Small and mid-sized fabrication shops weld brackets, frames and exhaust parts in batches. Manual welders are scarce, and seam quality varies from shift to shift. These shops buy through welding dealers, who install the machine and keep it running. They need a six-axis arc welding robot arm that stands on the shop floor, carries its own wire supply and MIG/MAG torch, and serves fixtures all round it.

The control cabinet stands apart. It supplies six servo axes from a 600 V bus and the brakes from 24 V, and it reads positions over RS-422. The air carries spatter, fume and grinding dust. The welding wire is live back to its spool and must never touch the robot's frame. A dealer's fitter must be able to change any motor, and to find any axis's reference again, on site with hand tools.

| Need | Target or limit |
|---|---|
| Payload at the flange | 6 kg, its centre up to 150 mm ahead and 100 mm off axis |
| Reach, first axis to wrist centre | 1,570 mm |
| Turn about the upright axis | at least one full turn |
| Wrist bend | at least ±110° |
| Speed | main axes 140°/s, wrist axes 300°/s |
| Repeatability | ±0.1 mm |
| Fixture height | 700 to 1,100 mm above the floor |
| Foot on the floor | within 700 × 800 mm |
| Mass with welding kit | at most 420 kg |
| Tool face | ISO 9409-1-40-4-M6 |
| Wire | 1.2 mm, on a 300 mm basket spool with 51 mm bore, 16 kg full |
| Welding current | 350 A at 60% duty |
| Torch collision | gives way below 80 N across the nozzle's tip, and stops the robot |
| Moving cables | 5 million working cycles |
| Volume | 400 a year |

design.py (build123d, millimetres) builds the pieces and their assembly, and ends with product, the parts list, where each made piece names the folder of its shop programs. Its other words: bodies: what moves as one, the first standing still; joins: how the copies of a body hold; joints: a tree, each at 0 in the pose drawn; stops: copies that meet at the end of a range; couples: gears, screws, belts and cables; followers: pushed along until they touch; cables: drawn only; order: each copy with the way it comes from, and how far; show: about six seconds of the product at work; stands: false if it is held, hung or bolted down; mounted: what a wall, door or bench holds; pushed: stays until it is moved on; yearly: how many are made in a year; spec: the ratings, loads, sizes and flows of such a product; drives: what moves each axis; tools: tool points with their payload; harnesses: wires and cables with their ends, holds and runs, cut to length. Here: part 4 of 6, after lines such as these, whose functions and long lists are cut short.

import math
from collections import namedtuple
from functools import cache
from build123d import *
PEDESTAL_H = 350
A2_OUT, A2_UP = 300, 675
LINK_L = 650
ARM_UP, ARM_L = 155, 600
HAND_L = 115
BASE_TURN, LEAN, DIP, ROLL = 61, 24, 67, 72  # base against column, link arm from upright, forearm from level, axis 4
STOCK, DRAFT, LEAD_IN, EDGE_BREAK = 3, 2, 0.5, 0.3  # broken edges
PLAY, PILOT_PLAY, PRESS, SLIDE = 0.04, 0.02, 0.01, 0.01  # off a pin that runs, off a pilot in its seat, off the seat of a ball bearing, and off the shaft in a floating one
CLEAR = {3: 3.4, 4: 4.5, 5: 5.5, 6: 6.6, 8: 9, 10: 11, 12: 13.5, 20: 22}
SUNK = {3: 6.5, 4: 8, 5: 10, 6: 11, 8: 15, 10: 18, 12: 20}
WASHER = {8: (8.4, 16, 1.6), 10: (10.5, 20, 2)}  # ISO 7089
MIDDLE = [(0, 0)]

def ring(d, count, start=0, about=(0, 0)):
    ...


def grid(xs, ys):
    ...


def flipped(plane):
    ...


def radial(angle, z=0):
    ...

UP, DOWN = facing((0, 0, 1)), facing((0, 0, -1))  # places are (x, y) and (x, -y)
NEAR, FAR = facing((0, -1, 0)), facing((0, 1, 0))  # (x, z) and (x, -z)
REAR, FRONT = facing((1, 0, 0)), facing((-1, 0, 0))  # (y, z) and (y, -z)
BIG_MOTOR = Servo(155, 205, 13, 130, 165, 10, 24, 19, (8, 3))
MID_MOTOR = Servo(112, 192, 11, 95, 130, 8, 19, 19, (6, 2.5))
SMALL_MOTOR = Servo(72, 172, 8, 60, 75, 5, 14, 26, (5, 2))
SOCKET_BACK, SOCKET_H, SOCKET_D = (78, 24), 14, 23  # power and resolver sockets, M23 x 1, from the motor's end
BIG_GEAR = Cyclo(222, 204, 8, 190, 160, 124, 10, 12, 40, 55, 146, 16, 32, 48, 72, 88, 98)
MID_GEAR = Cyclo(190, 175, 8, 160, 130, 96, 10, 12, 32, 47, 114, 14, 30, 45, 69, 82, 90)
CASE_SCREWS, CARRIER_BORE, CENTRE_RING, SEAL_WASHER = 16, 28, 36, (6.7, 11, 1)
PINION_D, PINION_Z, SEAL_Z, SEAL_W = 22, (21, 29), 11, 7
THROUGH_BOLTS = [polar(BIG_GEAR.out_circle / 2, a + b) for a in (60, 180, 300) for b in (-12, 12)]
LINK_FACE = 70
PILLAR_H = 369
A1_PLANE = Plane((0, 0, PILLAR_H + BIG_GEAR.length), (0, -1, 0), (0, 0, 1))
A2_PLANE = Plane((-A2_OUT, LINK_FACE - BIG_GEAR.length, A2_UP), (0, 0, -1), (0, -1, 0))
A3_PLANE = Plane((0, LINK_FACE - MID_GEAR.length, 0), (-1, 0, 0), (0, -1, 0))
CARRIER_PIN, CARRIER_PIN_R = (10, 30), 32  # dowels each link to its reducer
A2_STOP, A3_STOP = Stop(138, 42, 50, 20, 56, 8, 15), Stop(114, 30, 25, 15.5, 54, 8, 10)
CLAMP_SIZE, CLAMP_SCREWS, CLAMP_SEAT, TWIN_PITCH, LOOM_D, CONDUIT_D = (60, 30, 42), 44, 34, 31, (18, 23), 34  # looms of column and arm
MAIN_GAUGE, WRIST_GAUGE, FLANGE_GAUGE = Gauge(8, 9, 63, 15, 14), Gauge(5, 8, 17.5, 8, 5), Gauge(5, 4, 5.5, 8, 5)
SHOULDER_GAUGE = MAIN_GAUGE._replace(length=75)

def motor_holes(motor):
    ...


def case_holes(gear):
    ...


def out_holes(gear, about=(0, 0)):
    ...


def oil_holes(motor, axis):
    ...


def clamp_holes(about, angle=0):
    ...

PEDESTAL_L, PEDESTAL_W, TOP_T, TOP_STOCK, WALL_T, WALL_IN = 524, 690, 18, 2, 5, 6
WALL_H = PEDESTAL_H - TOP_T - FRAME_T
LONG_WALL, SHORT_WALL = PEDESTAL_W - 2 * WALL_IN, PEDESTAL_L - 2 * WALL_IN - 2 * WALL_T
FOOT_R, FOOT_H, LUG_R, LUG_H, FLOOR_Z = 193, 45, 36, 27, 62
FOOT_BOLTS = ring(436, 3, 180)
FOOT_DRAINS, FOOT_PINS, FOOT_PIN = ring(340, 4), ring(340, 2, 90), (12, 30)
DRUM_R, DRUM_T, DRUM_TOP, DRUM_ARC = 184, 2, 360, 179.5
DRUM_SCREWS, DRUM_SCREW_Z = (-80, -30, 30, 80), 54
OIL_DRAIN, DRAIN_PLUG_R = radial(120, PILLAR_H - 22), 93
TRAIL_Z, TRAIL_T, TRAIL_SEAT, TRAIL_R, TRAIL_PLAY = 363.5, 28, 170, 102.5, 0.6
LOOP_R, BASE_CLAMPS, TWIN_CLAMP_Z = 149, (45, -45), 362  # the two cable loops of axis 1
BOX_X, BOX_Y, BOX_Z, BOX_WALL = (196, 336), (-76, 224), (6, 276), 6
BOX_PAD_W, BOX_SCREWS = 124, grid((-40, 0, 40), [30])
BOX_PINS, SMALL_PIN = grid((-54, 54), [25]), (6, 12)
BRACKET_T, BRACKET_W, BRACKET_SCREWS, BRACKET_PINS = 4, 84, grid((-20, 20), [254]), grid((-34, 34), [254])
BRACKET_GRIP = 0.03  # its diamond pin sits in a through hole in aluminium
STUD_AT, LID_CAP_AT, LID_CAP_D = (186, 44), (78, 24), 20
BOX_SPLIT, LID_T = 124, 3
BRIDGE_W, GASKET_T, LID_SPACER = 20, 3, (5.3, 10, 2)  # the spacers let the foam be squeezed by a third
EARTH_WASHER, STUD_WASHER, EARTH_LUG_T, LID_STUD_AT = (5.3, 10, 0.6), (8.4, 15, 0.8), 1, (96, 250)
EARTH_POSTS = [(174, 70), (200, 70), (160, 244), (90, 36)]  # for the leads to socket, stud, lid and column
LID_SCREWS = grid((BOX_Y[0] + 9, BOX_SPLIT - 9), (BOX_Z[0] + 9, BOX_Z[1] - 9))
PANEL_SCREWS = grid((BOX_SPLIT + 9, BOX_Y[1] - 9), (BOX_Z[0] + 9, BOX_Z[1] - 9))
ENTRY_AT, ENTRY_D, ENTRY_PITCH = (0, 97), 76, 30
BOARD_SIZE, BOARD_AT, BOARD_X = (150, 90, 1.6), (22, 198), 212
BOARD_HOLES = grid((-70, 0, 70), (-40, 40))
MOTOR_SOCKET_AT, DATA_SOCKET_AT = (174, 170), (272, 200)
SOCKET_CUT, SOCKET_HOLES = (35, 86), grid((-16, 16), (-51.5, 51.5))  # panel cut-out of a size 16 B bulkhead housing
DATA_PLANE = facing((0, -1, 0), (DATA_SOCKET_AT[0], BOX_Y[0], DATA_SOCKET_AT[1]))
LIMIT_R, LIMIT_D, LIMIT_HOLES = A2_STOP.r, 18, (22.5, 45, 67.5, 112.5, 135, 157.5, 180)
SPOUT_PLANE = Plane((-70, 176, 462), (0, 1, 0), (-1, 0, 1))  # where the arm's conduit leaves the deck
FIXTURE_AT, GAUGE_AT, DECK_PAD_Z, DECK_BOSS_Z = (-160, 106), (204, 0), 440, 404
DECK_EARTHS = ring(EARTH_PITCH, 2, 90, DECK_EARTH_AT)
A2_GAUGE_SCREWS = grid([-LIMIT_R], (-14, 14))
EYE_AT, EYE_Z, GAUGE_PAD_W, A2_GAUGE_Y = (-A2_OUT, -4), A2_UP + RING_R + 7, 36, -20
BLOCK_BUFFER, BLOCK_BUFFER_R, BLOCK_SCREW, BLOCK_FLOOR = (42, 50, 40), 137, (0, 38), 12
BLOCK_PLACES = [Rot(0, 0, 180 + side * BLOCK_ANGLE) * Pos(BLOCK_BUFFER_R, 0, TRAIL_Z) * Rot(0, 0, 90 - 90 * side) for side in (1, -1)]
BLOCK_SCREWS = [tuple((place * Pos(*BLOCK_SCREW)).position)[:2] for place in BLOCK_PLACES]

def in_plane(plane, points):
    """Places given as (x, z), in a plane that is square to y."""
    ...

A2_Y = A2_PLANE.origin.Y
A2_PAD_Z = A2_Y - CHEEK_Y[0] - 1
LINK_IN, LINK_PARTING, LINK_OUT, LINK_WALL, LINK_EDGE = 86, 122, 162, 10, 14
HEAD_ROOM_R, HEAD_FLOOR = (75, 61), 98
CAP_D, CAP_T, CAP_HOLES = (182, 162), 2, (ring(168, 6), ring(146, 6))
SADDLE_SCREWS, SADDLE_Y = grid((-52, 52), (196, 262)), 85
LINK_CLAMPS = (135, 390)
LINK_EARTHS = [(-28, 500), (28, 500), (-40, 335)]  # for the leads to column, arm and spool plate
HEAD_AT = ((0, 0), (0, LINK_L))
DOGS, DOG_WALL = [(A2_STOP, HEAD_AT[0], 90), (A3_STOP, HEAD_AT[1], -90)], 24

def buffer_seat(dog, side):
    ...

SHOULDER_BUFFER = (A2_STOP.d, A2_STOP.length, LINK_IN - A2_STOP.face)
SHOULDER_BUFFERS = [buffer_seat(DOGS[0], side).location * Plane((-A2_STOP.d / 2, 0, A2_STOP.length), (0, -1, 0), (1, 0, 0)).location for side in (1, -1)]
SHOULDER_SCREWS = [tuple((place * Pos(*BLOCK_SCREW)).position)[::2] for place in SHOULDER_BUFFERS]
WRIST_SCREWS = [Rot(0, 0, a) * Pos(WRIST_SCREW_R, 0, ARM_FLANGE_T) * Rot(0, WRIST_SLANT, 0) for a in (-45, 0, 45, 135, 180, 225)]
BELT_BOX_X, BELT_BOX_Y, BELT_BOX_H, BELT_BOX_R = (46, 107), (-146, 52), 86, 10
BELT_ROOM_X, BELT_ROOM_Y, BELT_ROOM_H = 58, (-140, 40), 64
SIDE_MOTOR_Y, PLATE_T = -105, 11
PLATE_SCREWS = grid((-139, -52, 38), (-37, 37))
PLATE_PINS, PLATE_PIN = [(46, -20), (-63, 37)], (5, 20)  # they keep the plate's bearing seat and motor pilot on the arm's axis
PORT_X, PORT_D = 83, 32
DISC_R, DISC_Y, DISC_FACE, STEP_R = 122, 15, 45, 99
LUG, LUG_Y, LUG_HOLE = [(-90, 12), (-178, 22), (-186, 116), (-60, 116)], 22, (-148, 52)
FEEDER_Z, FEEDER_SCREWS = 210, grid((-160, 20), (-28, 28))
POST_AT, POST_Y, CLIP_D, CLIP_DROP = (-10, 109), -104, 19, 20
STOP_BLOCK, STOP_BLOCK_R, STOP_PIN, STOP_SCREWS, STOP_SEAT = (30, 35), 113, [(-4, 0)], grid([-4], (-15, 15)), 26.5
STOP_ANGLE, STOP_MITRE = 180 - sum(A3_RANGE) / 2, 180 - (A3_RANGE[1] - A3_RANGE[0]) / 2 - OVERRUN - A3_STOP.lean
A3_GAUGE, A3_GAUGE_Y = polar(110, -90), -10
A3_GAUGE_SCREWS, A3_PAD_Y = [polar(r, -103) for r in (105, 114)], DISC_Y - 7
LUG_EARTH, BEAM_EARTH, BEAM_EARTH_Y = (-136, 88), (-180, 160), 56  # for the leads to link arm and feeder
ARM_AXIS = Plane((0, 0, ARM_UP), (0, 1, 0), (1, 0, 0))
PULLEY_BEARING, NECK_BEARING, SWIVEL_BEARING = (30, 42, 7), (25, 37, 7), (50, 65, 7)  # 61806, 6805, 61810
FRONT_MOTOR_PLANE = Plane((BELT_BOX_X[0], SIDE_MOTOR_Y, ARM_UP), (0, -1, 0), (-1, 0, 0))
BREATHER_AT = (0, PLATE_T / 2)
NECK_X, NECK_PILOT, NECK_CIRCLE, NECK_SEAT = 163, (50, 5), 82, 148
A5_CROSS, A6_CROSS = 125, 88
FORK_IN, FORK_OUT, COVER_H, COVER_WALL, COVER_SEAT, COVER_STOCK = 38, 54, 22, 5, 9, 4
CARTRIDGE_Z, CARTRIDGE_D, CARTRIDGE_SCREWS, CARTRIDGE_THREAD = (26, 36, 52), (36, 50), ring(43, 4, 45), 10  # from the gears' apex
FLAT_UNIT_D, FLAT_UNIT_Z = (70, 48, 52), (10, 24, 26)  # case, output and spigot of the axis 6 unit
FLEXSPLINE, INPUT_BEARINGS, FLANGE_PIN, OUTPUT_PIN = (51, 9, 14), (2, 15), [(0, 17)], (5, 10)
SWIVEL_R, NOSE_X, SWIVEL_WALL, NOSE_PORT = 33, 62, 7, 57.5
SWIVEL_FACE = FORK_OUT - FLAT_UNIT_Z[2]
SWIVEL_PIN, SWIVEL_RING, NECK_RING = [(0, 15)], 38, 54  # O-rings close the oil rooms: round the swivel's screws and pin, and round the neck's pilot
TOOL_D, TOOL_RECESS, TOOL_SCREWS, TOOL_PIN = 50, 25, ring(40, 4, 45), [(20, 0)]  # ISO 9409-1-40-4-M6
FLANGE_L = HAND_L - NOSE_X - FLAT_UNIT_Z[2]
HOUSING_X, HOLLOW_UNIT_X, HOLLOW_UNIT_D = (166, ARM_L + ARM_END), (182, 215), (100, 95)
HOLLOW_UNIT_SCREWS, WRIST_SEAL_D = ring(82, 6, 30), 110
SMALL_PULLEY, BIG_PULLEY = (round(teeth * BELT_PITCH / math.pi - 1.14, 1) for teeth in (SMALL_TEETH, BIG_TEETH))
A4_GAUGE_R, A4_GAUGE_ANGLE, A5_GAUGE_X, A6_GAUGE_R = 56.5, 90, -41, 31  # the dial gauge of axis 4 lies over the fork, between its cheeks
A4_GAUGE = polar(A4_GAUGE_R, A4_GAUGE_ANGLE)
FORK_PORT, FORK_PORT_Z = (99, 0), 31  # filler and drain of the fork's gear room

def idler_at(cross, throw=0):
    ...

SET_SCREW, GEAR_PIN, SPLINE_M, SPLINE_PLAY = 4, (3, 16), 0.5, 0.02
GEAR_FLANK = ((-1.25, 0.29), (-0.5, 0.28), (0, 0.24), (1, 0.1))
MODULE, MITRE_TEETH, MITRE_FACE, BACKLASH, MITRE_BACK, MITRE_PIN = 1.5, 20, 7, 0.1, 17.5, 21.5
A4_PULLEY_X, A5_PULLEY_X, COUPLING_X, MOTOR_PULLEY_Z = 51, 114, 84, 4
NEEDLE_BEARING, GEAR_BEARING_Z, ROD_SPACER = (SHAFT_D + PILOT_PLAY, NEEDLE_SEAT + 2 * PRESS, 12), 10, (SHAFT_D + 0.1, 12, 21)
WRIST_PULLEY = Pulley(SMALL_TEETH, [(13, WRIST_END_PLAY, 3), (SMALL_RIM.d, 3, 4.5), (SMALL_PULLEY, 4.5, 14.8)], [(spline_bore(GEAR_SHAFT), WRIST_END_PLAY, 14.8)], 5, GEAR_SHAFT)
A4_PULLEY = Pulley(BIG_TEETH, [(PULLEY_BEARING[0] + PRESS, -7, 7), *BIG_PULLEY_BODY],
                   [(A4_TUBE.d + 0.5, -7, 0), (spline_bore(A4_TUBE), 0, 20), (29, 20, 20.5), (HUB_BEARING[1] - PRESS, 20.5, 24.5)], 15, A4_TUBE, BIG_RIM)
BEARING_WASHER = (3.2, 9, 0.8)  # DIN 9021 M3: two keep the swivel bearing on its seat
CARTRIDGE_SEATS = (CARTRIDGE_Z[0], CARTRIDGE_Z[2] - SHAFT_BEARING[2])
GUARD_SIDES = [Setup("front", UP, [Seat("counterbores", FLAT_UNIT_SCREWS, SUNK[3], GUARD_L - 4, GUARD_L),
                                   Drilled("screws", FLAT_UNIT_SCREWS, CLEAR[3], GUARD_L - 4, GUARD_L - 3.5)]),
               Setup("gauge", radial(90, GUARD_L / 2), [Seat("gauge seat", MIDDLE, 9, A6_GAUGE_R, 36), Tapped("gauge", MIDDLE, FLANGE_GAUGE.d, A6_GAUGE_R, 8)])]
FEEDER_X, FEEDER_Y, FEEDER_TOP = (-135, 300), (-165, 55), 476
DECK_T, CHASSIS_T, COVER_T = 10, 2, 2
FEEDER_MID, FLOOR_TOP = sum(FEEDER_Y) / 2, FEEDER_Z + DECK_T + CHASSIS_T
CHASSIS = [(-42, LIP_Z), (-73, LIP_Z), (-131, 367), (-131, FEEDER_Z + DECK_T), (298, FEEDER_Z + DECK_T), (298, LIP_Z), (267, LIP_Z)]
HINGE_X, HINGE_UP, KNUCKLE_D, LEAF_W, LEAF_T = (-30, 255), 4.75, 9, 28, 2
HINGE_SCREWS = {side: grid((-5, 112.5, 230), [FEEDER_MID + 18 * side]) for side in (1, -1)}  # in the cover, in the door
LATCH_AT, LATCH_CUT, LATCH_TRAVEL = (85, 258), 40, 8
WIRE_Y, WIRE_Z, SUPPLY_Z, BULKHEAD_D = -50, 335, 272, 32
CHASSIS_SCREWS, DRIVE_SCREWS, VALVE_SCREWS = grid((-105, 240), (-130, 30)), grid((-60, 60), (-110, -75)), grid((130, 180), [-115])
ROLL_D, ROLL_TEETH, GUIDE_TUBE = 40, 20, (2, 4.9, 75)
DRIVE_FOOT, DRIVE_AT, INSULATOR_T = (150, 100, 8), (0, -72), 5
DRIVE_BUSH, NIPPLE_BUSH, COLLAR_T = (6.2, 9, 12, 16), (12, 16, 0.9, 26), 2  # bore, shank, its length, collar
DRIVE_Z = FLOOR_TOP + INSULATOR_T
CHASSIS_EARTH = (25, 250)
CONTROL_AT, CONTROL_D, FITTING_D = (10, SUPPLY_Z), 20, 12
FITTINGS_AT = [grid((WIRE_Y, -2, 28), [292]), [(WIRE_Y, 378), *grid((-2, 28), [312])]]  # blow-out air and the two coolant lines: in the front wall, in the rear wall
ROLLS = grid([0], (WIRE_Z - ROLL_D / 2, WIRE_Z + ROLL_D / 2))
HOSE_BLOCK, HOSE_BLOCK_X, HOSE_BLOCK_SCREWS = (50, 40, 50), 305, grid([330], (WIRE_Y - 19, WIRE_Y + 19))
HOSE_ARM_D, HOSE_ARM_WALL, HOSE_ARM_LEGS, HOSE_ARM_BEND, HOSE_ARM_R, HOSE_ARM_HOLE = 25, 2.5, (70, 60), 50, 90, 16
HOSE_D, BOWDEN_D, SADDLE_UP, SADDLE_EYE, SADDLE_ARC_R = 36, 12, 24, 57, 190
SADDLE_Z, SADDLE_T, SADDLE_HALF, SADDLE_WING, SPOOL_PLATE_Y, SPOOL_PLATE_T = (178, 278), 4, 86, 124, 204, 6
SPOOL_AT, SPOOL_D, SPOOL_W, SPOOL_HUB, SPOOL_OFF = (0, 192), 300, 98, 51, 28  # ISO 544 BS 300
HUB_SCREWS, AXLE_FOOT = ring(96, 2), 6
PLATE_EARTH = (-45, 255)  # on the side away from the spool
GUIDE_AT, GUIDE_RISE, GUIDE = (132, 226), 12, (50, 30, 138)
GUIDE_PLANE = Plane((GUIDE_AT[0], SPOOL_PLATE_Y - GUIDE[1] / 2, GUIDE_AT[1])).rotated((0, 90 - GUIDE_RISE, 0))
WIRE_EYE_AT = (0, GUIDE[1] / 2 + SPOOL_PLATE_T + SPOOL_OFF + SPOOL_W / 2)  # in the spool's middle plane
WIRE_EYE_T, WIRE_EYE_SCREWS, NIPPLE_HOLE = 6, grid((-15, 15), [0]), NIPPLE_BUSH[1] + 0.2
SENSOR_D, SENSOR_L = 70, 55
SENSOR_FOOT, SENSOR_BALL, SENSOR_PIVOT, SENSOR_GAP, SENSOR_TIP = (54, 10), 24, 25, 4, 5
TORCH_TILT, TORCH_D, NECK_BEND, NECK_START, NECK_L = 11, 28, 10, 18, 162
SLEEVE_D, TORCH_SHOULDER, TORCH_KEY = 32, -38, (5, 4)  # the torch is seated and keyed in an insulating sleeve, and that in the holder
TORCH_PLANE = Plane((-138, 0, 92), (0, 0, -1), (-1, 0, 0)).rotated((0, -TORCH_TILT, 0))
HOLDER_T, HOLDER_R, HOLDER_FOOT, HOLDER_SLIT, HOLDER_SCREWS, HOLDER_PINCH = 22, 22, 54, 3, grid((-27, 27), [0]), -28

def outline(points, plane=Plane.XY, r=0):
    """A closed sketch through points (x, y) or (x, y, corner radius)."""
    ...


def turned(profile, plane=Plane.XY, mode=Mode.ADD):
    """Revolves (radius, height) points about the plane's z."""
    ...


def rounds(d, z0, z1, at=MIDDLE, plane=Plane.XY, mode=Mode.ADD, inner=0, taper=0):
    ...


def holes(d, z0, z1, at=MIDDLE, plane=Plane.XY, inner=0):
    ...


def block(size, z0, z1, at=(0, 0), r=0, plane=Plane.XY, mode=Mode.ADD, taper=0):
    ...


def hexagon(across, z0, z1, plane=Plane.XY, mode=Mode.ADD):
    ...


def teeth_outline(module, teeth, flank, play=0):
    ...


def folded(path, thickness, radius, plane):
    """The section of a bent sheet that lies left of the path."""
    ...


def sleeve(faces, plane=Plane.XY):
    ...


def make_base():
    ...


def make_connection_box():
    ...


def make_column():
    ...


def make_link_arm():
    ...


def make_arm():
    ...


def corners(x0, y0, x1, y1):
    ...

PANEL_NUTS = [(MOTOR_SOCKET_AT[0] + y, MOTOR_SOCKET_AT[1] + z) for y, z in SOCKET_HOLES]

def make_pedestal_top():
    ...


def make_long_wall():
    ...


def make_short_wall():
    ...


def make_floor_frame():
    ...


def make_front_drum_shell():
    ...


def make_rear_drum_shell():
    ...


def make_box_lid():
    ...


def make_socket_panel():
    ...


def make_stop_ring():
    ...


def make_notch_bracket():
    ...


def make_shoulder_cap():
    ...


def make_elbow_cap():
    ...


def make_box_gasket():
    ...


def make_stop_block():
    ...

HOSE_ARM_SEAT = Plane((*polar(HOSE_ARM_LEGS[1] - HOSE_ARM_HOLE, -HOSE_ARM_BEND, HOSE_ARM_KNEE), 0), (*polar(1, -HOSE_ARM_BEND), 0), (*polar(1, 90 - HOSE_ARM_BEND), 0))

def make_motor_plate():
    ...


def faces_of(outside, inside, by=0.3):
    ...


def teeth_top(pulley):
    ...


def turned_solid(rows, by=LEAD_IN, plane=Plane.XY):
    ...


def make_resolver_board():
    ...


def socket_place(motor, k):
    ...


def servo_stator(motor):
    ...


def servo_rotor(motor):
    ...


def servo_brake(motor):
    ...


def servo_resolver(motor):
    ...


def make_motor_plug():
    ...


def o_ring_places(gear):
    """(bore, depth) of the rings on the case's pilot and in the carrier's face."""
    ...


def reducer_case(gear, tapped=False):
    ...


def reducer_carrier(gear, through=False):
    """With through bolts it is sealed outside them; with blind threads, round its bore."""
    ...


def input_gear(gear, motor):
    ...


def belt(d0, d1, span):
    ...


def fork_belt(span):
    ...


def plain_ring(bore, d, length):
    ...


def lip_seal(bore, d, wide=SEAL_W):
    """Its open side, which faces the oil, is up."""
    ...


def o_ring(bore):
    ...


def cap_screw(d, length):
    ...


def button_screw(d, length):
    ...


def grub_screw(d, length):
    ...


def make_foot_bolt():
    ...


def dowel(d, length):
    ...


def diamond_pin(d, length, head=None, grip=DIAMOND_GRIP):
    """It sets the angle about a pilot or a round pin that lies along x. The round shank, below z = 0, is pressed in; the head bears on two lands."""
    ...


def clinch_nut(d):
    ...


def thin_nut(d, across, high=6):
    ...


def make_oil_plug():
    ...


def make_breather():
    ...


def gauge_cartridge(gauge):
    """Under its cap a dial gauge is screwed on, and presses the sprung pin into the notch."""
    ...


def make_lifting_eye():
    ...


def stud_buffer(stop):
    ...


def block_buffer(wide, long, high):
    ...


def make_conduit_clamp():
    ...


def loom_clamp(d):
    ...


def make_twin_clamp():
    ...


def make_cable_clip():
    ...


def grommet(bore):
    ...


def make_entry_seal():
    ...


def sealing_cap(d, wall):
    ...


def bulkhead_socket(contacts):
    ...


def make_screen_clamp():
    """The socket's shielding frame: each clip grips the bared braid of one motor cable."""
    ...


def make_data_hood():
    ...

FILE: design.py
def hinge_leaf(side):
    """The cover's leaf (1) has three knuckles and the pin, the door's (-1) the two between."""
    axis, pitch = [(FEEDER_MID, FEEDER_TOP + HINGE_UP)], (HINGE_X[1] - HINGE_X[0]) / 5
    with BuildPart() as leaf:
        block((5 * pitch, LEAF_W - 5), FEEDER_TOP, FEEDER_TOP + LEAF_T, (sum(HINGE_X) / 2, FEEDER_MID + side * (LEAF_W + 5) / 2))
        for x in [HINGE_X[0] + k * pitch for k in range(side < 0, 5, 2)]:
            rounds(KNUCKLE_D, x + 0.05, x + pitch - 0.05, axis, REAR)
            block((pitch - 0.1, 5), FEEDER_TOP, FEEDER_TOP + LEAF_T, (x + pitch / 2, FEEDER_MID + side * 4))
        rounds(4 if side > 0 else 4 + PLAY, *HINGE_X, axis, REAR, Mode.ADD if side > 0 else Mode.SUBTRACT)
        holes(CLEAR[5], FEEDER_TOP, FEEDER_TOP + LEAF_T, HINGE_SCREWS[side])
    return leaf.part

def make_wire_drive():
    with BuildPart() as drive:
        block(DRIVE_FOOT[:2], DRIVE_Z, DRIVE_Z + DRIVE_FOOT[2], DRIVE_AT, 6)
        block((DRIVE_FOOT[0], 12), DRIVE_Z, WIRE_Z + 55, (0, WIRE_Y + 14), 3)
        block((84, 70), -WIRE_Y - 20, -WIRE_Y - 80, (0, WIRE_Z - 25), 12, NEAR)
        rounds(58, 30, 150, [(WIRE_Y + 55, WIRE_Z - 25)], REAR)
        for x in (-48, 48):
            block((54, 18), WIRE_Z - 9, WIRE_Z + 9, (x, WIRE_Y), 2)
            rounds(14, WIRE_Z + 9, WIRE_Z + 70, [(x, WIRE_Y - 1)])  # pressure knobs
        holes(2, -80, 80, [(WIRE_Y, WIRE_Z)], REAR)
        holes(10.1, -WIRE_Y - 20, -WIRE_Y, ROLLS, NEAR)
        holes(DRIVE_BUSH[1] + 0.2, DRIVE_Z, DRIVE_Z + DRIVE_FOOT[2], DRIVE_SCREWS)
    return drive.part


def make_feed_roll():
    with BuildPart() as roll:
        turned_solid([(10, -19.5, -7.5), (30, -7.5, -3), (ROLL_D, -3, 6), (16, 6, 12)])
        extrude(outline(teeth_outline(ROLL_D / ROLL_TEETH, ROLL_TEETH, GEAR_FLANK), Plane.XY.offset(-7.5)), 4)
        turned([(ROLL_D / 2 - 0.8, 0), (ROLL_D / 2 + 1, -1.8), (ROLL_D / 2 + 1, 1.8)], mode=Mode.SUBTRACT)  # groove for 1.2 mm wire
    return roll.part


def make_gas_valve():
    x, y = (sum(v) / 2 for v in zip(*VALVE_SCREWS))
    with BuildPart() as valve:
        block((66, 24), FLOOR_TOP, FLOOR_TOP + 8, (x, y), 4)
        block((30, 24), FLOOR_TOP + 8, FLOOR_TOP + 40, (x, y), 2)
        rounds(28, FLOOR_TOP + 40, FLOOR_TOP + 72, [(x, y)])
        holes(4, x - 20, x + 20, [(y, FLOOR_TOP + 30)], REAR)
        holes(CLEAR[6], FLOOR_TOP, FLOOR_TOP + 8, VALVE_SCREWS)
    return valve.part


def make_central_socket():
    with BuildPart() as socket:
        sleeve(faces_of([(BULKHEAD_D, -16, 0), (46, 0, 6), (BULKHEAD_D, 6, 20)], [(5, -16, 20)], LEAD_IN))
    return socket.part


def central_plug(sleeve_rows):
    with BuildPart() as plug:
        turned_solid([(46, 6, 34), *sleeve_rows], 2)
        holes(BULKHEAD_D, 6, 20)
    return plug.part


def make_nipple():
    with BuildPart() as nipple:
        turned_solid([(12, -18, 0), (16, 0, 20), (13, 20, 30)])
        hexagon(19, 0, 8)
        holes(4, -18, 30)
    return nipple.part


def make_hose_fitting():
    with BuildPart() as fitting:
        turned_solid([(FITTING_D, -14, 0), (13, 0, 14), (10, 14, 18)])
        hexagon(17, 0, 5)
        holes(4, -14, 18)
    return fitting.part


def make_control_socket():
    with BuildPart() as socket:
        turned_solid([(CONTROL_D, -16, 0), (28, 0, 4), (SOCKET_D, 4, 16)])
        holes(18, 6, 16)
    return socket.part


def make_control_plug():
    with BuildPart() as plug:
        turned_solid([(28, 6, 24), (23, 24, 52), (16, 52, 60)], 1)
        holes(SOCKET_D, 6, 16)
    return plug.part


def make_hose_saddle():
    centre = Axis((0, 0, SADDLE_UP - SADDLE_ARC_R), (0, 1, 0))
    with BuildPart() as saddle:
        with BuildSketch(Plane.YZ.shift_origin((0, 0, SADDLE_UP))) as trough:
            Circle(HOSE_D / 2 + 3.5)
            Circle(HOSE_D / 2 + 0.5, mode=Mode.SUBTRACT)
            Rectangle(60, 30, align=(Align.CENTER, Align.MIN), mode=Mode.SUBTRACT)
        revolve(trough.sketch.rotate(centre, -20), centre, 40)
        rounds(HOSE_D + 11, -14, 14, [(0, SADDLE_UP)], REAR, inner=HOSE_D)
        block((22, 22), -8, 4, r=3)
        rounds(BOWDEN_D + 10, -3, 3, [(0, SADDLE_EYE)], REAR, inner=BOWDEN_D + 2)
        holes(8, -8, 4)
    return saddle.part


def make_spool_axle():
    with BuildPart() as axle:
        block((116, 44), 0, AXLE_FOOT, r=10)
        rounds(30, AXLE_FOOT, SPOOL_OFF + SPOOL_W)
        holes(CLEAR[6], 0, AXLE_FOOT, HUB_SCREWS)
    return axle.part


def make_spool_hub():
    end = SPOOL_OFF + SPOOL_W
    with BuildPart() as hub:
        turned_solid([(44, AXLE_FOOT, SPOOL_OFF - 4), (80, SPOOL_OFF - 4, SPOOL_OFF), (SPOOL_HUB, SPOOL_OFF, end - 2), (48, end - 2, end + 16)])
        holes(30.1, AXLE_FOOT, end)
    return hub.part


def make_hub_nut():
    with BuildPart() as nut:
        sleeve(faces_of([(80, 0, 4), (64, 4, 14)], [(48, 0, 14)], LEAD_IN))
        holes(10, 4, 14, ring(70, 8))
    return nut.part


def make_spool():
    r, wire = SPOOL_D / 2, 4
    with BuildPart() as spoke:
        extrude(folded([(r - 2, SPOOL_W - 0.5), (26.5, SPOOL_W - 0.5), (26.5, 0.5), (r - 2, 0.5)], 3, 1, NEAR), 1.5, both=True)
    with BuildPart() as spool:
        rounds(SPOOL_HUB + 5, 0, SPOOL_W, inner=SPOOL_HUB + 0.2)
        add([Rot(0, 0, 45 * k) * spoke.part for k in range(8)])
        for z in (0, SPOOL_W - wire):
            turned([(*p, 1.5) for p in corners(r - wire, z, r, z + wire)])
        rounds(224, 2, SPOOL_W - 2, inner=200)  # what is left of the wire
    return spool.part


SENSOR_PLANE = Plane((-HAND_L, 0, 0), (0, 0, 1), (-1, 0, 0))
SENSOR_PAD = Plane(SENSOR_PLANE.location.inverse() * TORCH_PLANE.location * REAR.offset(HOLDER_FOOT).location)


def make_shock_sensor():
    d, high = SENSOR_FOOT
    with BuildPart() as base:
        turned_solid([(TOOL_RECESS, -4, 0), (d, 0, high), (14, high, SENSOR_PIVOT)])
        with Locations((0, 0, SENSOR_PIVOT)):
            Sphere(SENSOR_BALL / 2)
        holes(CLEAR[6], 0, high, TOOL_SCREWS)
        holes(6, 0, 7, TOOL_PIN)
    return base.part


def make_sensor_head():
    r, rim = SENSOR_D / 2, SENSOR_FOOT[1] + SENSOR_GAP
    with BuildPart() as head:
        turned([(0, rim), (r, rim, 2), (r, SENSOR_L, 12), (0, SENSOR_L)])
        block((66, HOLDER_T), 0, 26, r=3, plane=SENSOR_PAD)
        holes(SENSOR_FOOT[0] + 2 * SENSOR_GAP, -10, rim)
        holes(18, rim, SENSOR_PIVOT)
        with Locations((0, 0, SENSOR_PIVOT)):
            Sphere(SENSOR_BALL / 2 + PLAY, mode=Mode.SUBTRACT)
        holes(5, 0, 11, HOLDER_SCREWS, SENSOR_PAD)
        holes(SUNK[6] + 2, rim, SENSOR_L, TOOL_SCREWS)
    return head.part


def torch_key(d, z):
    block((6, TORCH_KEY[0] - PILOT_PLAY), z, z + TORCH_KEY[1], (d / 2, 0))


def make_torch_sleeve():
    with BuildPart() as piece:
        sleeve(faces_of([(38, TORCH_SHOULDER, -HOLDER_T / 2), (SLEEVE_D, -HOLDER_T / 2, HOLDER_T / 2 + 4)], [(TORCH_D, TORCH_SHOULDER, HOLDER_T / 2 + 4)]))
        torch_key(SLEEVE_D - 1, -HOLDER_T / 2)
        holes(TORCH_D, -HOLDER_T, 0)
        block((14, TORCH_KEY[0]), TORCH_SHOULDER, TORCH_SHOULDER + TORCH_KEY[1] + 0.5, (TORCH_D / 2, 0), mode=Mode.SUBTRACT)
    return piece.part


def make_torch_body():
    with BuildPart() as torch:
        turned_solid([(28, -205, -175), (32, -175, -120), (35, -120, TORCH_SHOULDER), (TORCH_D, TORCH_SHOULDER, NECK_START)], 2)
        torch_key(TORCH_D, TORCH_SHOULDER)
        holes(16, NECK_START - 14, NECK_START)
    return torch.part


NOZZLE_PLANE = Plane((0, 0, NECK_START + 8)).rotated((0, NECK_BEND, 0))


def make_torch_neck():
    end = NECK_L - 8
    with BuildPart() as neck:
        turned_solid([(16, NECK_START - 12, NECK_START), (20, NECK_START, NECK_START + 11)], 1)
        turned([(0, 0), (6.5, 0), (6.5, end - 78), (9.5, end - 76), (9.5, end - 14), (8, end), (6.5, end), (6.5, end - 25), (3, end - 25), (2, end - 2), (0, end - 2)], NOZZLE_PLANE)
    return neck.part


# ================================================================ bought: sizes
def make_big_motor_stator():
    return servo_stator(BIG_MOTOR)


def make_big_motor_rotor():
    return servo_rotor(BIG_MOTOR)


def make_big_motor_brake():
    return servo_brake(BIG_MOTOR)


def make_big_motor_resolver():
    return servo_resolver(BIG_MOTOR)


def make_mid_motor_stator():
    return servo_stator(MID_MOTOR)


def make_mid_motor_rotor():
    return servo_rotor(MID_MOTOR)


def make_mid_motor_brake():
    return servo_brake(MID_MOTOR)


def make_mid_motor_resolver():
    return servo_resolver(MID_MOTOR)


def make_small_motor_stator():
    return servo_stator(SMALL_MOTOR)


def make_small_motor_rotor():
    return servo_rotor(SMALL_MOTOR)


def make_small_motor_brake():
    return servo_brake(SMALL_MOTOR)


def make_small_motor_resolver():
    return servo_resolver(SMALL_MOTOR)


def make_big_reducer_case():
    return reducer_case(BIG_GEAR)


def make_big_reducer_carrier():
    return reducer_carrier(BIG_GEAR)


def make_pillar_carrier():
    return reducer_carrier(BIG_GEAR, through=True)


def make_big_input_gear():
    return input_gear(BIG_GEAR, BIG_MOTOR)


def make_big_input_seal():
    return lip_seal(BIG_GEAR.sleeve, BIG_GEAR.seal)


def make_big_case_ring():
    return o_ring(o_ring_places(BIG_GEAR)[0][0])


def make_pillar_ring():
    return o_ring(o_ring_places(BIG_GEAR)[1][0])


def make_mid_reducer_case():
    return reducer_case(MID_GEAR)


def make_mid_reducer_carrier():
    return reducer_carrier(MID_GEAR)


def make_mid_input_gear():
    return input_gear(MID_GEAR, MID_MOTOR)


def make_mid_input_seal():
    return lip_seal(MID_GEAR.sleeve, MID_GEAR.seal)


def make_mid_case_ring():
    return o_ring(o_ring_places(MID_GEAR)[0][0])


def make_centre_ring():
    return o_ring(CENTRE_RING)


def make_wrist_seal():
    return lip_seal(HOLLOW_UNIT_D[1], WRIST_SEAL_D)


def make_motor_belt():
    return belt(BIG_PULLEY, SMALL_PULLEY, -SIDE_MOTOR_Y)


def make_a5_motor_belt():
    return belt(BIG_PULLEY, BIG_PULLEY, -SIDE_MOTOR_Y)


def make_a5_belt():
    return fork_belt(A5_CROSS)


def make_a6_belt():
    return fork_belt(A6_CROSS)


def make_motor_socket():
    return bulkhead_socket(grid((-10.5, -3.5, 3.5, 10.5), range(-36, 37, 8)))


def make_data_socket():
    return bulkhead_socket(grid((-7, 7), range(-35, 36, 10)))


def make_torch_plug():
    return central_plug([(50, 34, 70), (42, 70, 215), (28, 215, 232)])


def make_hose_plug():
    return central_plug([(44, 34, 60)])


CAP_SCREWS = {
    "Pillar bolt": (12, 80), "Case screw": (8, 40), "Link screw": (10, 45), "Earth screw": (5, 10), "Keeper screw": (6, 12),
    "Big motor screw": (10, 30), "Mid motor screw": (8, 25), "Small motor screw": (5, 16), "Gear screw": (6, 20), "Buffer screw": (8, 25),
    "Clamp screw": (6, 45), "Box screw": (8, 20), "Board screw": (3, 8), "Socket screw": (4, 12), "Plate screw": (5, 25), "Wrist screw": (5, 20),
    "Hollow unit screw": (5, 25), "Cartridge screw": (3, 25), "Flat unit screw": (3, 12), "Swivel screw": (4, 16), "Guard screw": (3, 40),
    "Flange screw": (3, 25), "Sensor screw": (6, 20), "Holder screw": (5, 16), "Chassis screw": (6, 10), "Feeder screw": (6, 20),
    "Hose saddle screw": (8, 35), "Saddle screw": (8, 20), "Wing screw": (6, 10), "Guide screw": (6, 16), "Hub screw": (6, 12), "Cover screw": (3, 16), "Clip screw": (4, 10),
    "Column screw": (8, 70), "Stop screw": (8, 45), "Bracket screw": (6, 10), "Slide screw": (5, 25), "Idler screw": (5, 16), "Drive screw": (6, 25), "Earth stud": (8, 25),
    "Lid stud": (5, 12)}
BUTTON_SCREWS = {"Drum screw": (5, 10), "Lid screw": (5, 12), "Rim screw": (3, 6), "Hinge screw": (5, 8), "Head cap screw": (5, 10), "Feeder cover screw": (5, 10), "Deck screw": (8, 16),
                 "End screw": (4, 8), "Gauge screw": (4, 6)}


def screw(name):
    return cap_screw(*CAP_SCREWS[name]) if name in CAP_SCREWS else button_screw(*BUTTON_SCREWS[name])


# ================================================================ places
AT_COLUMN = Pos(0, 0, PEDESTAL_H)
AT_BASE = AT_COLUMN * Rot(0, 0, BASE_TURN)
AT_LINK = AT_COLUMN * Pos(-A2_OUT, 0, A2_UP) * Rot(0, -LEAN, 0)
AT_ARM = AT_LINK * Pos(0, 0, LINK_L) * Rot(0, LEAN - DIP, 0)
AT_WRIST = AT_ARM * Pos(-ARM_L, 0, ARM_UP)
AT_FORK = AT_WRIST * Rot(-ROLL, 0, 0)
OVER = Rot(180, 0, 0)


def on(place, plane, z=0):
    return place * plane.offset(z).location


def at(place, points, z=0):
    return [place * Pos(*p, z) for p in points]


def screws(name, *places):
    return [place * screw(name) for group in places for place in group]


def second_pin(place, pair):
    """A diamond pin stands at the pair's second place, with its lands across the line from the round pin or pilot at the first."""
    return on(place, Plane((*pair[1], 0), Vector(pair[1]) - Vector(pair[0])))


def grub(place, z, shaft_d, angle=180):
    """A set screw whose tip stands on a shaft."""
    return on(place, radial(angle, z), shaft_d / 2 + SET_SCREW)


M1, M2, M3 = on(AT_COLUMN, A1_PLANE), on(AT_COLUMN, A2_PLANE), on(AT_ARM, A3_PLANE)
ARM_LINE = on(AT_ARM, ARM_AXIS)
AT_PLATE = ARM_LINE * Pos(0, 0, BELT_BOX_X[1])
M4 = on(AT_ARM, FRONT_MOTOR_PLANE)
M5, M6 = (AT_PLATE * Pos(y, 0, PLATE_T) * Rot(0, 0, -90) for y in (SIDE_MOTOR_Y, 0))
MOTORS = list(zip((M1, M2, M3, M4, M5, M6), (BIG_MOTOR, BIG_MOTOR, MID_MOTOR, SMALL_MOTOR, SMALL_MOTOR, SMALL_MOTOR)))
PLUG_TURNS = [(-98, -88), (80, 84), (-24, -52), (-10, -40), (10, -34), (-8, -40)]
PLUGS = [place * socket_place(motor, k) * Rot(0, 0, turn[k]) for (place, motor), turn in zip(MOTORS, PLUG_TURNS) for k in (0, 1)]
C1 = AT_BASE * Pos(0, 0, PILLAR_H + BIG_GEAR.length)
C2 = on(AT_LINK, NEAR, BIG_GEAR.length - LINK_FACE)
C3 = on(AT_LINK, NEAR, MID_GEAR.length - LINK_FACE) * Pos(0, LINK_L)
LINK_BACK = on(AT_LINK, FAR, LINK_OUT)
CARRIER_PINS = [place * Pos(CARRIER_PIN_R, 0, -gear.length) * side for place, gear, side in ((C1, BIG_GEAR, Pos()), (C2, BIG_GEAR, OVER), (C3, MID_GEAR, OVER))]
LINK_FIXINGS = at(on(AT_LINK, FAR, HEAD_FLOOR - 2), out_holes(BIG_GEAR) + out_holes(MID_GEAR, (0, -LINK_L)))
SADDLE_FIXINGS = at(on(AT_LINK, NEAR, SADDLE_T - SADDLE_Y), SADDLE_SCREWS)
AT_TRAIL, AT_DRAIN = AT_COLUMN * Pos(0, 0, TRAIL_Z), on(AT_BASE, OIL_DRAIN, DRAIN_PLUG_R)
ELBOW_BUFFERS = [on(AT_LINK, buffer_seat(DOGS[1], side)) for side in (1, -1)]
AT_STOP_BLOCK = on(AT_ARM, FAR, DISC_FACE) * Rot(0, 0, -STOP_ANGLE) * Pos(STOP_BLOCK_R, 0)
GAUGES = [AT_COLUMN * Pos(*GAUGE_AT, DECK_PAD_Z), M2 * Pos(-LIMIT_R, 0, A2_Y - A2_GAUGE_Y), on(AT_ARM, NEAR, -A3_GAUGE_Y) * Pos(*A3_GAUGE)]
AT_TWIN_CLAMP = AT_COLUMN * Pos(LOOP_R, 0, TWIN_CLAMP_Z) * OVER
LOOM_CLAMPS = [AT_BASE * Rot(0, 0, a) * Pos(LOOP_R, 0, FLOOR_Z) for a in BASE_CLAMPS]
AT_CLIP = on(AT_ARM, NEAR, -POST_Y) * Pos(*POST_AT)
CONDUIT_CLAMPS = at(LINK_BACK, [(0, -z) for z in LINK_CLAMPS])
GROMMETS = [on(AT_COLUMN, flipped(SPOUT_PLANE)), on(AT_ARM, FAR, LUG_Y) * Pos(LUG_HOLE[0], -LUG_HOLE[1])]
AT_RIM, AT_LIDS = on(AT_BASE, REAR, BOX_X[1]), on(AT_BASE, REAR, BOX_X[1] + LID_SPACER[2])
AT_BOX_BACK = on(AT_BASE, REAR, BOX_X[0])
AT_ENTRY = AT_BOX_BACK * Pos(*ENTRY_AT)
AT_BOARD = on(AT_BASE, REAR, BOARD_X) * Pos(*BOARD_AT)
AT_STUD, AT_LID_STUD = (AT_LIDS * Pos(*p) * OVER for p in (STUD_AT, LID_STUD_AT))
AT_MOTOR_SOCKET, AT_DATA_SOCKET = AT_LIDS * Pos(*MOTOR_SOCKET_AT, LID_T), on(AT_BASE, DATA_PLANE)
DRUM_FIXINGS = [on(AT_BASE, radial(a + turn, DRUM_SCREW_Z), DRUM_R + DRUM_T) for turn in (0, 180) for a in DRUM_SCREWS]
WALL_MID = AT_BASE * Pos(0, 0, -TOP_T - WALL_H / 2)

WRIST_LINE, NECK_LINE = on(AT_WRIST, REAR), on(AT_FORK, REAR)
SHAFT_LINE = WRIST_LINE * Rot(0, 0, 180)
AT_A4_PULLEY = SHAFT_LINE * Pos(0, 0, ARM_L + A4_PULLEY_X)
AT_A5_PULLEY = SHAFT_LINE * Pos(0, 0, ARM_L + A5_PULLEY_X) * OVER
AT_COUPLING = SHAFT_LINE * Pos(0, 0, ARM_L + COUPLING_X)
AT_A5_DRIVER, AT_A6_DRIVER = SHAFT_LINE * Pos(0, 0, A5_CROSS), SHAFT_LINE * Pos(0, 0, A6_CROSS)
MOTOR_PULLEYS = [place * OVER * Pos(0, 0, MOTOR_PULLEY_Z) for place in (M4, M5)]
NUT_PLATES = [place * OVER * Pos(0, 0, wall) for place, wall in ((M4, BELT_ROOM_X - BELT_BOX_X[0]), (M5 * Rot(0, 0, 90), PLATE_T))]
PULLEY_BEARINGS = [AT_A4_PULLEY, AT_A5_PULLEY, AT_A4_PULLEY * Pos(0, 0, -PULLEY_BEARING[2])]
AT_HUB_BEARING, AT_GEAR_BEARING = AT_A4_PULLEY * Pos(0, 0, A4_PULLEY.inside[-1][1]), AT_A5_DRIVER * Pos(0, 0, GEAR_BEARING_Z)
WRIST_FIXINGS = [WRIST_LINE * Pos(0, 0, HOUSING_X[1]) * place for place in WRIST_SCREWS]
LONG_CHEEK, SHORT_CHEEK = on(AT_FORK, FAR), on(AT_FORK, NEAR)
NOSE = on(AT_FORK, FRONT) * Rot(0, 0, -90)
CARTRIDGES = [LONG_CHEEK * Pos(A5_CROSS, 0), SHORT_CHEEK * Pos(A6_CROSS, 0), SHORT_CHEEK, NOSE]
GEAR_SHAFTS = [*[place * Rot(0, 0, 180 / MITRE_TEETH) for place in CARTRIDGES[:3]], NOSE]
WRIST_PULLEYS = [place * Pos(0, 0, CARTRIDGE_Z[2]) for place in (*GEAR_SHAFTS[:3], LONG_CHEEK)]
SMALL_RIMS = [place * Pos(0, 0, teeth_top(WRIST_PULLEY)) for place in WRIST_PULLEYS]
BIG_RIMS = [place * Pos(0, 0, teeth_top(A4_PULLEY)) for place in (AT_A4_PULLEY, AT_A5_PULLEY)]
CARTRIDGE_FIXINGS = [place * Pos(*p, CARTRIDGE_Z[2] + BEARING_WASHER[2] * (place is SHORT_CHEEK and k % 2)) for place in CARTRIDGES for k, p in enumerate(CARTRIDGE_SCREWS)]
FLAT_UNITS = [LONG_CHEEK * Pos(0, 0, FORK_OUT) * OVER, NOSE * Pos(0, 0, NOSE_X)]
AT_SENSOR, AT_TORCH = on(AT_WRIST, SENSOR_PLANE), on(AT_WRIST, TORCH_PLANE)
AT_FLANGE = AT_SENSOR * Pos(0, 0, -FLANGE_L)
OUTPUT_PINS = [second_pin(LONG_CHEEK * Pos(0, 0, SWIVEL_FACE), MIDDLE + SWIVEL_PIN), second_pin(AT_FLANGE, MIDDLE + FLANGE_PIN) * OVER]
AT_NECK_BEARING = NECK_LINE * Pos(0, 0, NECK_X - NECK_PILOT[1] - NECK_BEARING[2])
AT_SWIVEL_BEARING = SHORT_CHEEK * Pos(0, 0, CARTRIDGE_Z[2] - SWIVEL_BEARING[2] - 1)
SHAFT_BEARINGS = [place * Pos(0, 0, z) for place in CARTRIDGES for z in CARTRIDGE_SEATS]
UNIT_BEARINGS = [FLAT_UNITS[0] * Pos(0, 0, z) for z in INPUT_BEARINGS]
IDLERS = [place * Pos(*idler_at(cross), FORK_OUT) for place, cross in ((LONG_CHEEK, A5_CROSS), (SHORT_CHEEK, A6_CROSS))]
WRIST_GAUGES = [NECK_LINE * Pos(*A4_GAUGE, NECK_SEAT) * OVER, SHORT_CHEEK * Pos(A5_GAUGE_X, 0, FORK_OUT)]
AT_GUARD = FLAT_UNITS[1] * Pos(0, 0, FLAT_UNIT_Z[1])
AT_FLANGE_GAUGE = on(AT_GUARD, GUARD_SIDES[1].plane, A6_GAUGE_R)
WRIST_PORTS = [on(NOSE, radial(0, NOSE_PORT), FLAT_UNIT_D[0] / 2),
               *[on(AT_FORK, side, z - 0.5) * Pos(*p) for p, z in ((FORK_PORT, FORK_PORT_Z), (MIDDLE[0], SWIVEL_R)) for side in (UP, DOWN)]]

AT_HOSE_BLOCK = AT_ARM * Pos(HOSE_BLOCK_X, WIRE_Y, FEEDER_Z - HOSE_BLOCK[1] / 2)
AT_HOSE_SEAT = on(on(AT_HOSE_BLOCK, NEAR), HOSE_ARM_SEAT)
HOSE_SADDLES = [AT_HOSE_SEAT * Pos(0, 0, HOSE_ARM_D / 2 + 8), AT_COLUMN * Pos(218, WIRE_Y, 1278) * Rot(0, 58, 0)]
CENTRAL_SOCKETS = [on(AT_ARM * Pos(CHASSIS[3][0], WIRE_Y, WIRE_Z), FRONT), on(AT_ARM * Pos(CHASSIS[4][0], WIRE_Y, SUPPLY_Z), REAR)]
AT_WIRE_EYE, AT_LATCH = on(AT_LINK, GUIDE_PLANE, GUIDE[2]), on(AT_ARM, NEAR, -FEEDER_Y[0]) * Pos(*LATCH_AT)

NIPPLES = [on(AT_ARM * Pos(CHASSIS[4][0], WIRE_Y, WIRE_Z), REAR, COLLAR_T), AT_WIRE_EYE * Pos(*WIRE_EYE_AT, WIRE_EYE_T + COLLAR_T)]
NIPPLE_BUSHES = [place * Pos(0, 0, -COLLAR_T) * side for place, t in zip(NIPPLES, (CHASSIS_T, WIRE_EYE_T)) for side in (Pos(), Pos(0, 0, -t) * OVER)]
FITTINGS = [on(AT_ARM * Pos(CHASSIS[k][0], *p), side) for k, side, places in zip((3, 4), (FRONT, REAR), FITTINGS_AT) for p in places]
AT_CONTROL = on(AT_ARM * Pos(CHASSIS[4][0], *CONTROL_AT), REAR)
FEED_ROLLS = [place * Rot(0, 0, 180 * k / ROLL_TEETH) for k, place in enumerate(at(on(AT_ARM, NEAR, -WIRE_Y), ROLLS))]
SPOOL_FACE = on(AT_LINK, FAR, SPOOL_PLATE_Y + SPOOL_PLATE_T)
AT_SPOOL = SPOOL_FACE * Pos(SPOOL_AT[0], -SPOOL_AT[1])
AT_CHASSIS_EARTH = on(AT_ARM * Pos(CHASSIS[3][0], *CHASSIS_EARTH), FRONT)
# Earth points: 1 to 4 in the box, 5 and 6 on the column, 7 to 9 on the link arm, 10 and 11 on the arm, 12 on the feeder, 13 on the spool plate
EARTHS = [*at(on(AT_BASE, REAR, BOARD_X), EARTH_POSTS), *at(AT_COLUMN, DECK_EARTHS, DECK_PAD_Z), *at(LINK_BACK, in_plane(FAR, LINK_EARTHS)),
          on(AT_ARM, NEAR, 4 - LUG_Y) * Pos(*LUG_EARTH), *at(on(AT_ARM, FAR, BEAM_EARTH_Y), in_plane(FAR, [BEAM_EARTH])), AT_CHASSIS_EARTH,
          on(AT_LINK, NEAR, -SPOOL_PLATE_Y) * Pos(*PLATE_EARTH)]
GAUGE_FIXINGS = at(M2, A2_GAUGE_SCREWS, A2_PAD_Z) + at(on(AT_ARM, NEAR, -A3_PAD_Y), A3_GAUGE_SCREWS)

if __name__ == "__main__":
    def placed(piece, places):
        return [place * piece for place in places]

    def lowered(places, depth):
        return [place * Pos(0, 0, -depth) for place in places]

    assembly = Compound(children=[
        AT_BASE * Pos(0, 0, -PEDESTAL_H) * make_floor_frame(),  # Floor frame-1
        *placed(make_long_wall(), [on(WALL_MID, side, SHORT_WALL / 2) for side in (REAR, FRONT)]),  # Long wall
        *placed(make_short_wall(), [on(WALL_MID, side, LONG_WALL / 2 - WALL_T) for side in (NEAR, FAR)]),  # Short wall
        AT_BASE * Pos(0, 0, -TOP_T) * make_pedestal_top(),  # Pedestal top-1
        AT_BASE * Pos(*FOOT_PINS[0], -FOOT_PIN[1] / 2) * dowel(*FOOT_PIN),  # Foot pin-1
        second_pin(AT_BASE, FOOT_PINS) * diamond_pin(*FOOT_PIN),  # Foot diamond pin-1
        AT_BASE * make_base(),  # Base-1
        AT_DRAIN * grub_screw(12, 10),  # Drain plug-1
        AT_TRAIL * make_stop_ring(),  # Stop ring-1
        *placed(plain_ring(21, 37, 3), at(AT_BASE, FOOT_BOLTS, LUG_H)),  # Foot washer
        *placed(make_foot_bolt(), at(AT_BASE, FOOT_BOLTS, LUG_H + 3)),  # Foot bolt
        AT_BASE * make_rear_drum_shell(),  # Rear drum shell-1
        AT_BASE * Rot(0, 0, 180) * make_front_drum_shell(),  # Front drum shell-1
        *screws("Drum screw", DRUM_FIXINGS),  # Drum screw
        AT_BASE * make_connection_box(),  # Connection box-1
        AT_BOX_BACK * Pos(*BOX_PINS[0], -SMALL_PIN[1] / 2) * dowel(*SMALL_PIN),  # Box pin-1
        second_pin(AT_BOX_BACK, BOX_PINS) * diamond_pin(*SMALL_PIN),  # Box diamond pin-1
        AT_BASE * make_notch_bracket(),  # Notch bracket-1
        AT_BOX_BACK * Pos(*BRACKET_PINS[0], -BRACKET_T) * dowel(*SMALL_PIN),  # Bracket pin-1
        second_pin(AT_BOX_BACK, BRACKET_PINS) * OVER * diamond_pin(*SMALL_PIN, BRACKET_T, BRACKET_GRIP),  # Bracket diamond pin-1
        *screws("Bracket screw", at(on(AT_BASE, REAR, BOX_X[0] + BOX_WALL), BRACKET_SCREWS)),  # Bracket screw
        *screws("Box screw", at(on(AT_BASE, REAR, BOX_X[0] + BOX_WALL), BOX_SCREWS)),  # Box screw
        AT_BOARD * make_resolver_board(),  # Resolver board-1
        *screws("Board screw", at(AT_BOARD, BOARD_HOLES, BOARD_SIZE[2])),  # Board screw
        AT_ENTRY * make_entry_seal(),  # Entry seal-1
        *placed(plain_ring(*EARTH_WASHER), [*EARTHS, AT_LID_STUD]),  # Earth lock washer
        *screws("Earth screw", lowered(EARTHS, -EARTH_WASHER[2] - EARTH_LUG_T)),  # Earth screw
        AT_RIM * make_box_gasket(),  # Box gasket-1
        *placed(plain_ring(*LID_SPACER), at(AT_RIM, LID_SCREWS + PANEL_SCREWS)),  # Lid spacer
        AT_LIDS * make_box_lid(),  # Box lid-1
        AT_LIDS * make_socket_panel(),  # Socket panel-1
        AT_LIDS * Pos(*LID_CAP_AT, LID_T) * sealing_cap(LID_CAP_D, LID_T - 1),  # Lid cap-1
        AT_STUD * Pos(0, 0, EARTH_LUG_T) * screw("Earth stud"),  # Earth stud-1
        AT_LIDS * Pos(*STUD_AT, LID_T) * plain_ring(*STUD_WASHER),  # Stud lock washer-1
        *placed(thin_nut(8, 13, 6.8), [AT_LIDS * Pos(*STUD_AT, LID_T + STUD_WASHER[2] + z) for z in (0, 6.8)]),  # Earth nut
        AT_LID_STUD * Pos(0, 0, EARTH_WASHER[2] + EARTH_LUG_T) * screw("Lid stud"),  # Lid stud-1
        AT_LIDS * Pos(*LID_STUD_AT, LID_T) * thin_nut(5, 8, 4.7),  # Lid nut-1
        *screws("Lid screw", at(AT_LIDS, LID_SCREWS + PANEL_SCREWS, LID_T)),  # Lid screw
        *placed(clinch_nut(4), [place * OVER for place in at(AT_LIDS, PANEL_NUTS)]),  # Panel nut
        AT_MOTOR_SOCKET * make_motor_socket(),  # Motor socket-1
        AT_MOTOR_SOCKET * make_screen_clamp(),  # Screen clamp-1
        AT_DATA_SOCKET * make_data_socket(),  # Data socket-1
        *screws("Socket screw", at(AT_MOTOR_SOCKET, SOCKET_HOLES, 4), at(AT_DATA_SOCKET, SOCKET_HOLES, 4)),  # Socket screw
        AT_DATA_SOCKET * make_data_hood(),  # Data hood-1

        AT_COLUMN * make_column(),  # Column-1
        AT_COLUMN * Pos(*EYE_AT, EYE_Z) * make_lifting_eye(),  # Lifting eye-1
        AT_COLUMN * Pos(*FIXTURE_AT, DECK_PAD_Z) * grub_screw(8, 8),  # Deck plug-1
        M1 * reducer_case(BIG_GEAR, tapped=True),  # Pillar case-1
        M2 * make_big_reducer_case(),  # Big reducer case-1
        *placed(diamond_pin(*CARRIER_PIN), CARRIER_PINS),  # Carrier pin
        C1 * make_pillar_carrier(),  # Pillar carrier-1
        C2 * make_big_reducer_carrier(),  # Big reducer carrier-1
        *placed(make_big_input_gear(), (M1, M2)),  # Big input gear
        *placed(make_big_input_seal(), [place * OVER for place in lowered((M1, M2), SEAL_Z - SEAL_W)]),  # Big input seal
        *placed(make_big_case_ring(), lowered((M1, M2), o_ring_places(BIG_GEAR)[0][1])),  # Big case ring
        C1 * Pos(0, 0, -o_ring_places(BIG_GEAR)[1][1]) * make_pillar_ring(),  # Pillar ring-1
        *placed(make_centre_ring(), [place * Pos(0, 0, -o_ring_places(gear)[1][1]) for place, gear in ((C2, BIG_GEAR), (C3, MID_GEAR))]),  # Centre ring
        *screws("Pillar bolt", at(C1, THROUGH_BOLTS, -BIG_GEAR.start - 10)),  # Pillar bolt
        *screws("Case screw", *[at(place * OVER, case_holes(gear), gear.flange) for place, gear in ((M2, BIG_GEAR), (M3, MID_GEAR))]),  # Case screw
        *screws("Column screw", at(M1, case_holes(BIG_GEAR))),  # Column screw
        *placed(make_big_motor_stator(), (M1, M2)),  # Big motor stator
        *placed(make_big_motor_rotor(), (M1, M2)),  # Big motor rotor
        *placed(make_big_motor_brake(), (M1, M2)),  # Big motor brake
        *placed(make_big_motor_resolver(), (M1, M2)),  # Big motor resolver
        *screws("Big motor screw", *[at(place, motor_holes(BIG_MOTOR), BIG_MOTOR.plate) for place in (M1, M2)]),  # Big motor screw
        *placed(plain_ring(*SEAL_WASHER), [place * OVER * Pos(0, 0, PINION_Z[1]) for place in (M1, M2, M3)]),  # Seal washer
        *screws("Gear screw", [place * OVER * Pos(0, 0, PINION_Z[1] + SEAL_WASHER[2]) for place in (M1, M2, M3)]),  # Gear screw
        *placed(make_oil_plug(), [p for axis, (place, motor) in enumerate(MOTORS[:3], 1) for p in at(place, oil_holes(motor, axis))]),  # Oil plug
        *placed(make_motor_plug(), PLUGS),  # Motor plug
        *placed(gauge_cartridge(MAIN_GAUGE), GAUGES[::2]),  # Gauge cartridge
        *screws("Gauge screw", GAUGE_FIXINGS),  # Gauge screw
        GAUGES[1] * gauge_cartridge(SHOULDER_GAUGE),  # Shoulder gauge-1
        *placed(block_buffer(*BLOCK_BUFFER), [AT_COLUMN * place for place in BLOCK_PLACES]),  # Block buffer
        *screws("Buffer screw", at(AT_COLUMN * OVER, BLOCK_SCREWS, BLOCK_FLOOR - TRAIL_Z - BLOCK_BUFFER[2]), at(on(AT_LINK, NEAR), SHOULDER_SCREWS, BLOCK_FLOOR - LINK_IN)),  # Buffer screw
        *placed(block_buffer(*SHOULDER_BUFFER), [AT_LINK * place for place in SHOULDER_BUFFERS]),  # Buffer
        *placed(stud_buffer(A3_STOP), ELBOW_BUFFERS),  # Elbow buffer
        AT_STOP_BLOCK * make_stop_block(),  # Stop block-1
        AT_STOP_BLOCK * Pos(*STOP_PIN[0], -CARRIER_PIN[1] / 2) * dowel(*CARRIER_PIN),  # Stop pin-1
        *screws("Stop screw", at(AT_STOP_BLOCK, STOP_SCREWS, STOP_SEAT)),  # Stop screw
        *placed(make_conduit_clamp(), CONDUIT_CLAMPS),  # Conduit clamp
        LOOM_CLAMPS[0] * loom_clamp(LOOM_D[0]),  # Loom clamp-1
        LOOM_CLAMPS[1] * loom_clamp(LOOM_D[1]),  # Wide loom clamp-1
        AT_TWIN_CLAMP * make_twin_clamp(),  # Twin clamp-1
        *screws("Clamp screw", *[at(place, clamp_holes((0, 0)), CLAMP_SEAT) for place in LOOM_CLAMPS + CONDUIT_CLAMPS], at(AT_TWIN_CLAMP, MIDDLE, CLAMP_SEAT)),  # Clamp screw
        GROMMETS[0] * grommet(CONDUIT_D),  # Deck grommet-1
        GROMMETS[1] * grommet(LOOM_D[1] + 1),  # Elbow grommet-1
        AT_CLIP * make_cable_clip(),  # Cable clip-1
        AT_CLIP * Pos(0, 0, 1.5) * screw("Clip screw"),  # Clip screw-1

        AT_LINK * make_link_arm(),  # Link arm-1
        *placed(plain_ring(*WASHER[10]), LINK_FIXINGS),  # Link washer
        *screws("Link screw", lowered(LINK_FIXINGS, -WASHER[10][2])),  # Link screw
        LINK_BACK * make_shoulder_cap(),  # Shoulder cap-1
        LINK_BACK * Pos(0, -LINK_L) * make_elbow_cap(),  # Elbow cap-1
        *screws("Head cap screw", *[at(LINK_BACK * Pos(x, -z), places, CAP_T) for places, (x, z) in zip(CAP_HOLES, HEAD_AT)]),  # Head cap screw

        AT_ARM * make_arm(),  # Arm-1
        M3 * make_mid_reducer_case(),  # Mid reducer case-1
        C3 * make_mid_reducer_carrier(),  # Mid reducer carrier-1
        M3 * make_mid_input_gear(),  # Mid input gear-1
        M3 * Pos(0, 0, SEAL_W - SEAL_Z) * OVER * make_mid_input_seal(),  # Mid input seal-1
        M3 * Pos(0, 0, -o_ring_places(MID_GEAR)[0][1]) * make_mid_case_ring(),  # Mid case ring-1
        M3 * make_mid_motor_stator(),  # Mid motor stator-1
        M3 * make_mid_motor_rotor(),  # Mid motor rotor-1
        M3 * make_mid_motor_brake(),  # Mid motor brake-1
        M3 * make_mid_motor_resolver(),  # Mid motor resolver-1
        *screws("Mid motor screw", at(M3, motor_holes(MID_MOTOR), MID_MOTOR.plate)),  # Mid motor screw
        AT_PLATE * make_motor_plate(),  # Motor plate-1
        AT_PLATE * Pos(*PLATE_PINS[0], -PLATE_PIN[1] / 2) * dowel(*PLATE_PIN),  # Plate pin-1
        second_pin(AT_PLATE, PLATE_PINS) * diamond_pin(*PLATE_PIN),  # Plate diamond pin-1
        *screws("Plate screw", at(AT_PLATE, PLATE_SCREWS, PLATE_T)),  # Plate screw
        on(AT_PLATE * Pos(BELT_BOX_Y[0], *BREATHER_AT), FRONT) * make_breather(),  # Breather-1
        on(AT_ARM, NEAR, -BELT_BOX_Y[0]) * Pos(PORT_X, ARM_UP) * sealing_cap(PORT_D, BELT_ROOM_Y[0] - BELT_BOX_Y[0]),  # Port plug-1
        *placed(make_small_motor_stator(), (M4, M5, M6)),  # Small motor stator
        *placed(make_small_motor_rotor(), (M4, M5, M6 * Rot(0, 0, -90))),  # Small motor rotor
        *placed(make_small_motor_brake(), (M4, M5, M6)),  # Small motor brake
        *placed(make_small_motor_resolver(), (M4, M5, M6)),  # Small motor resolver
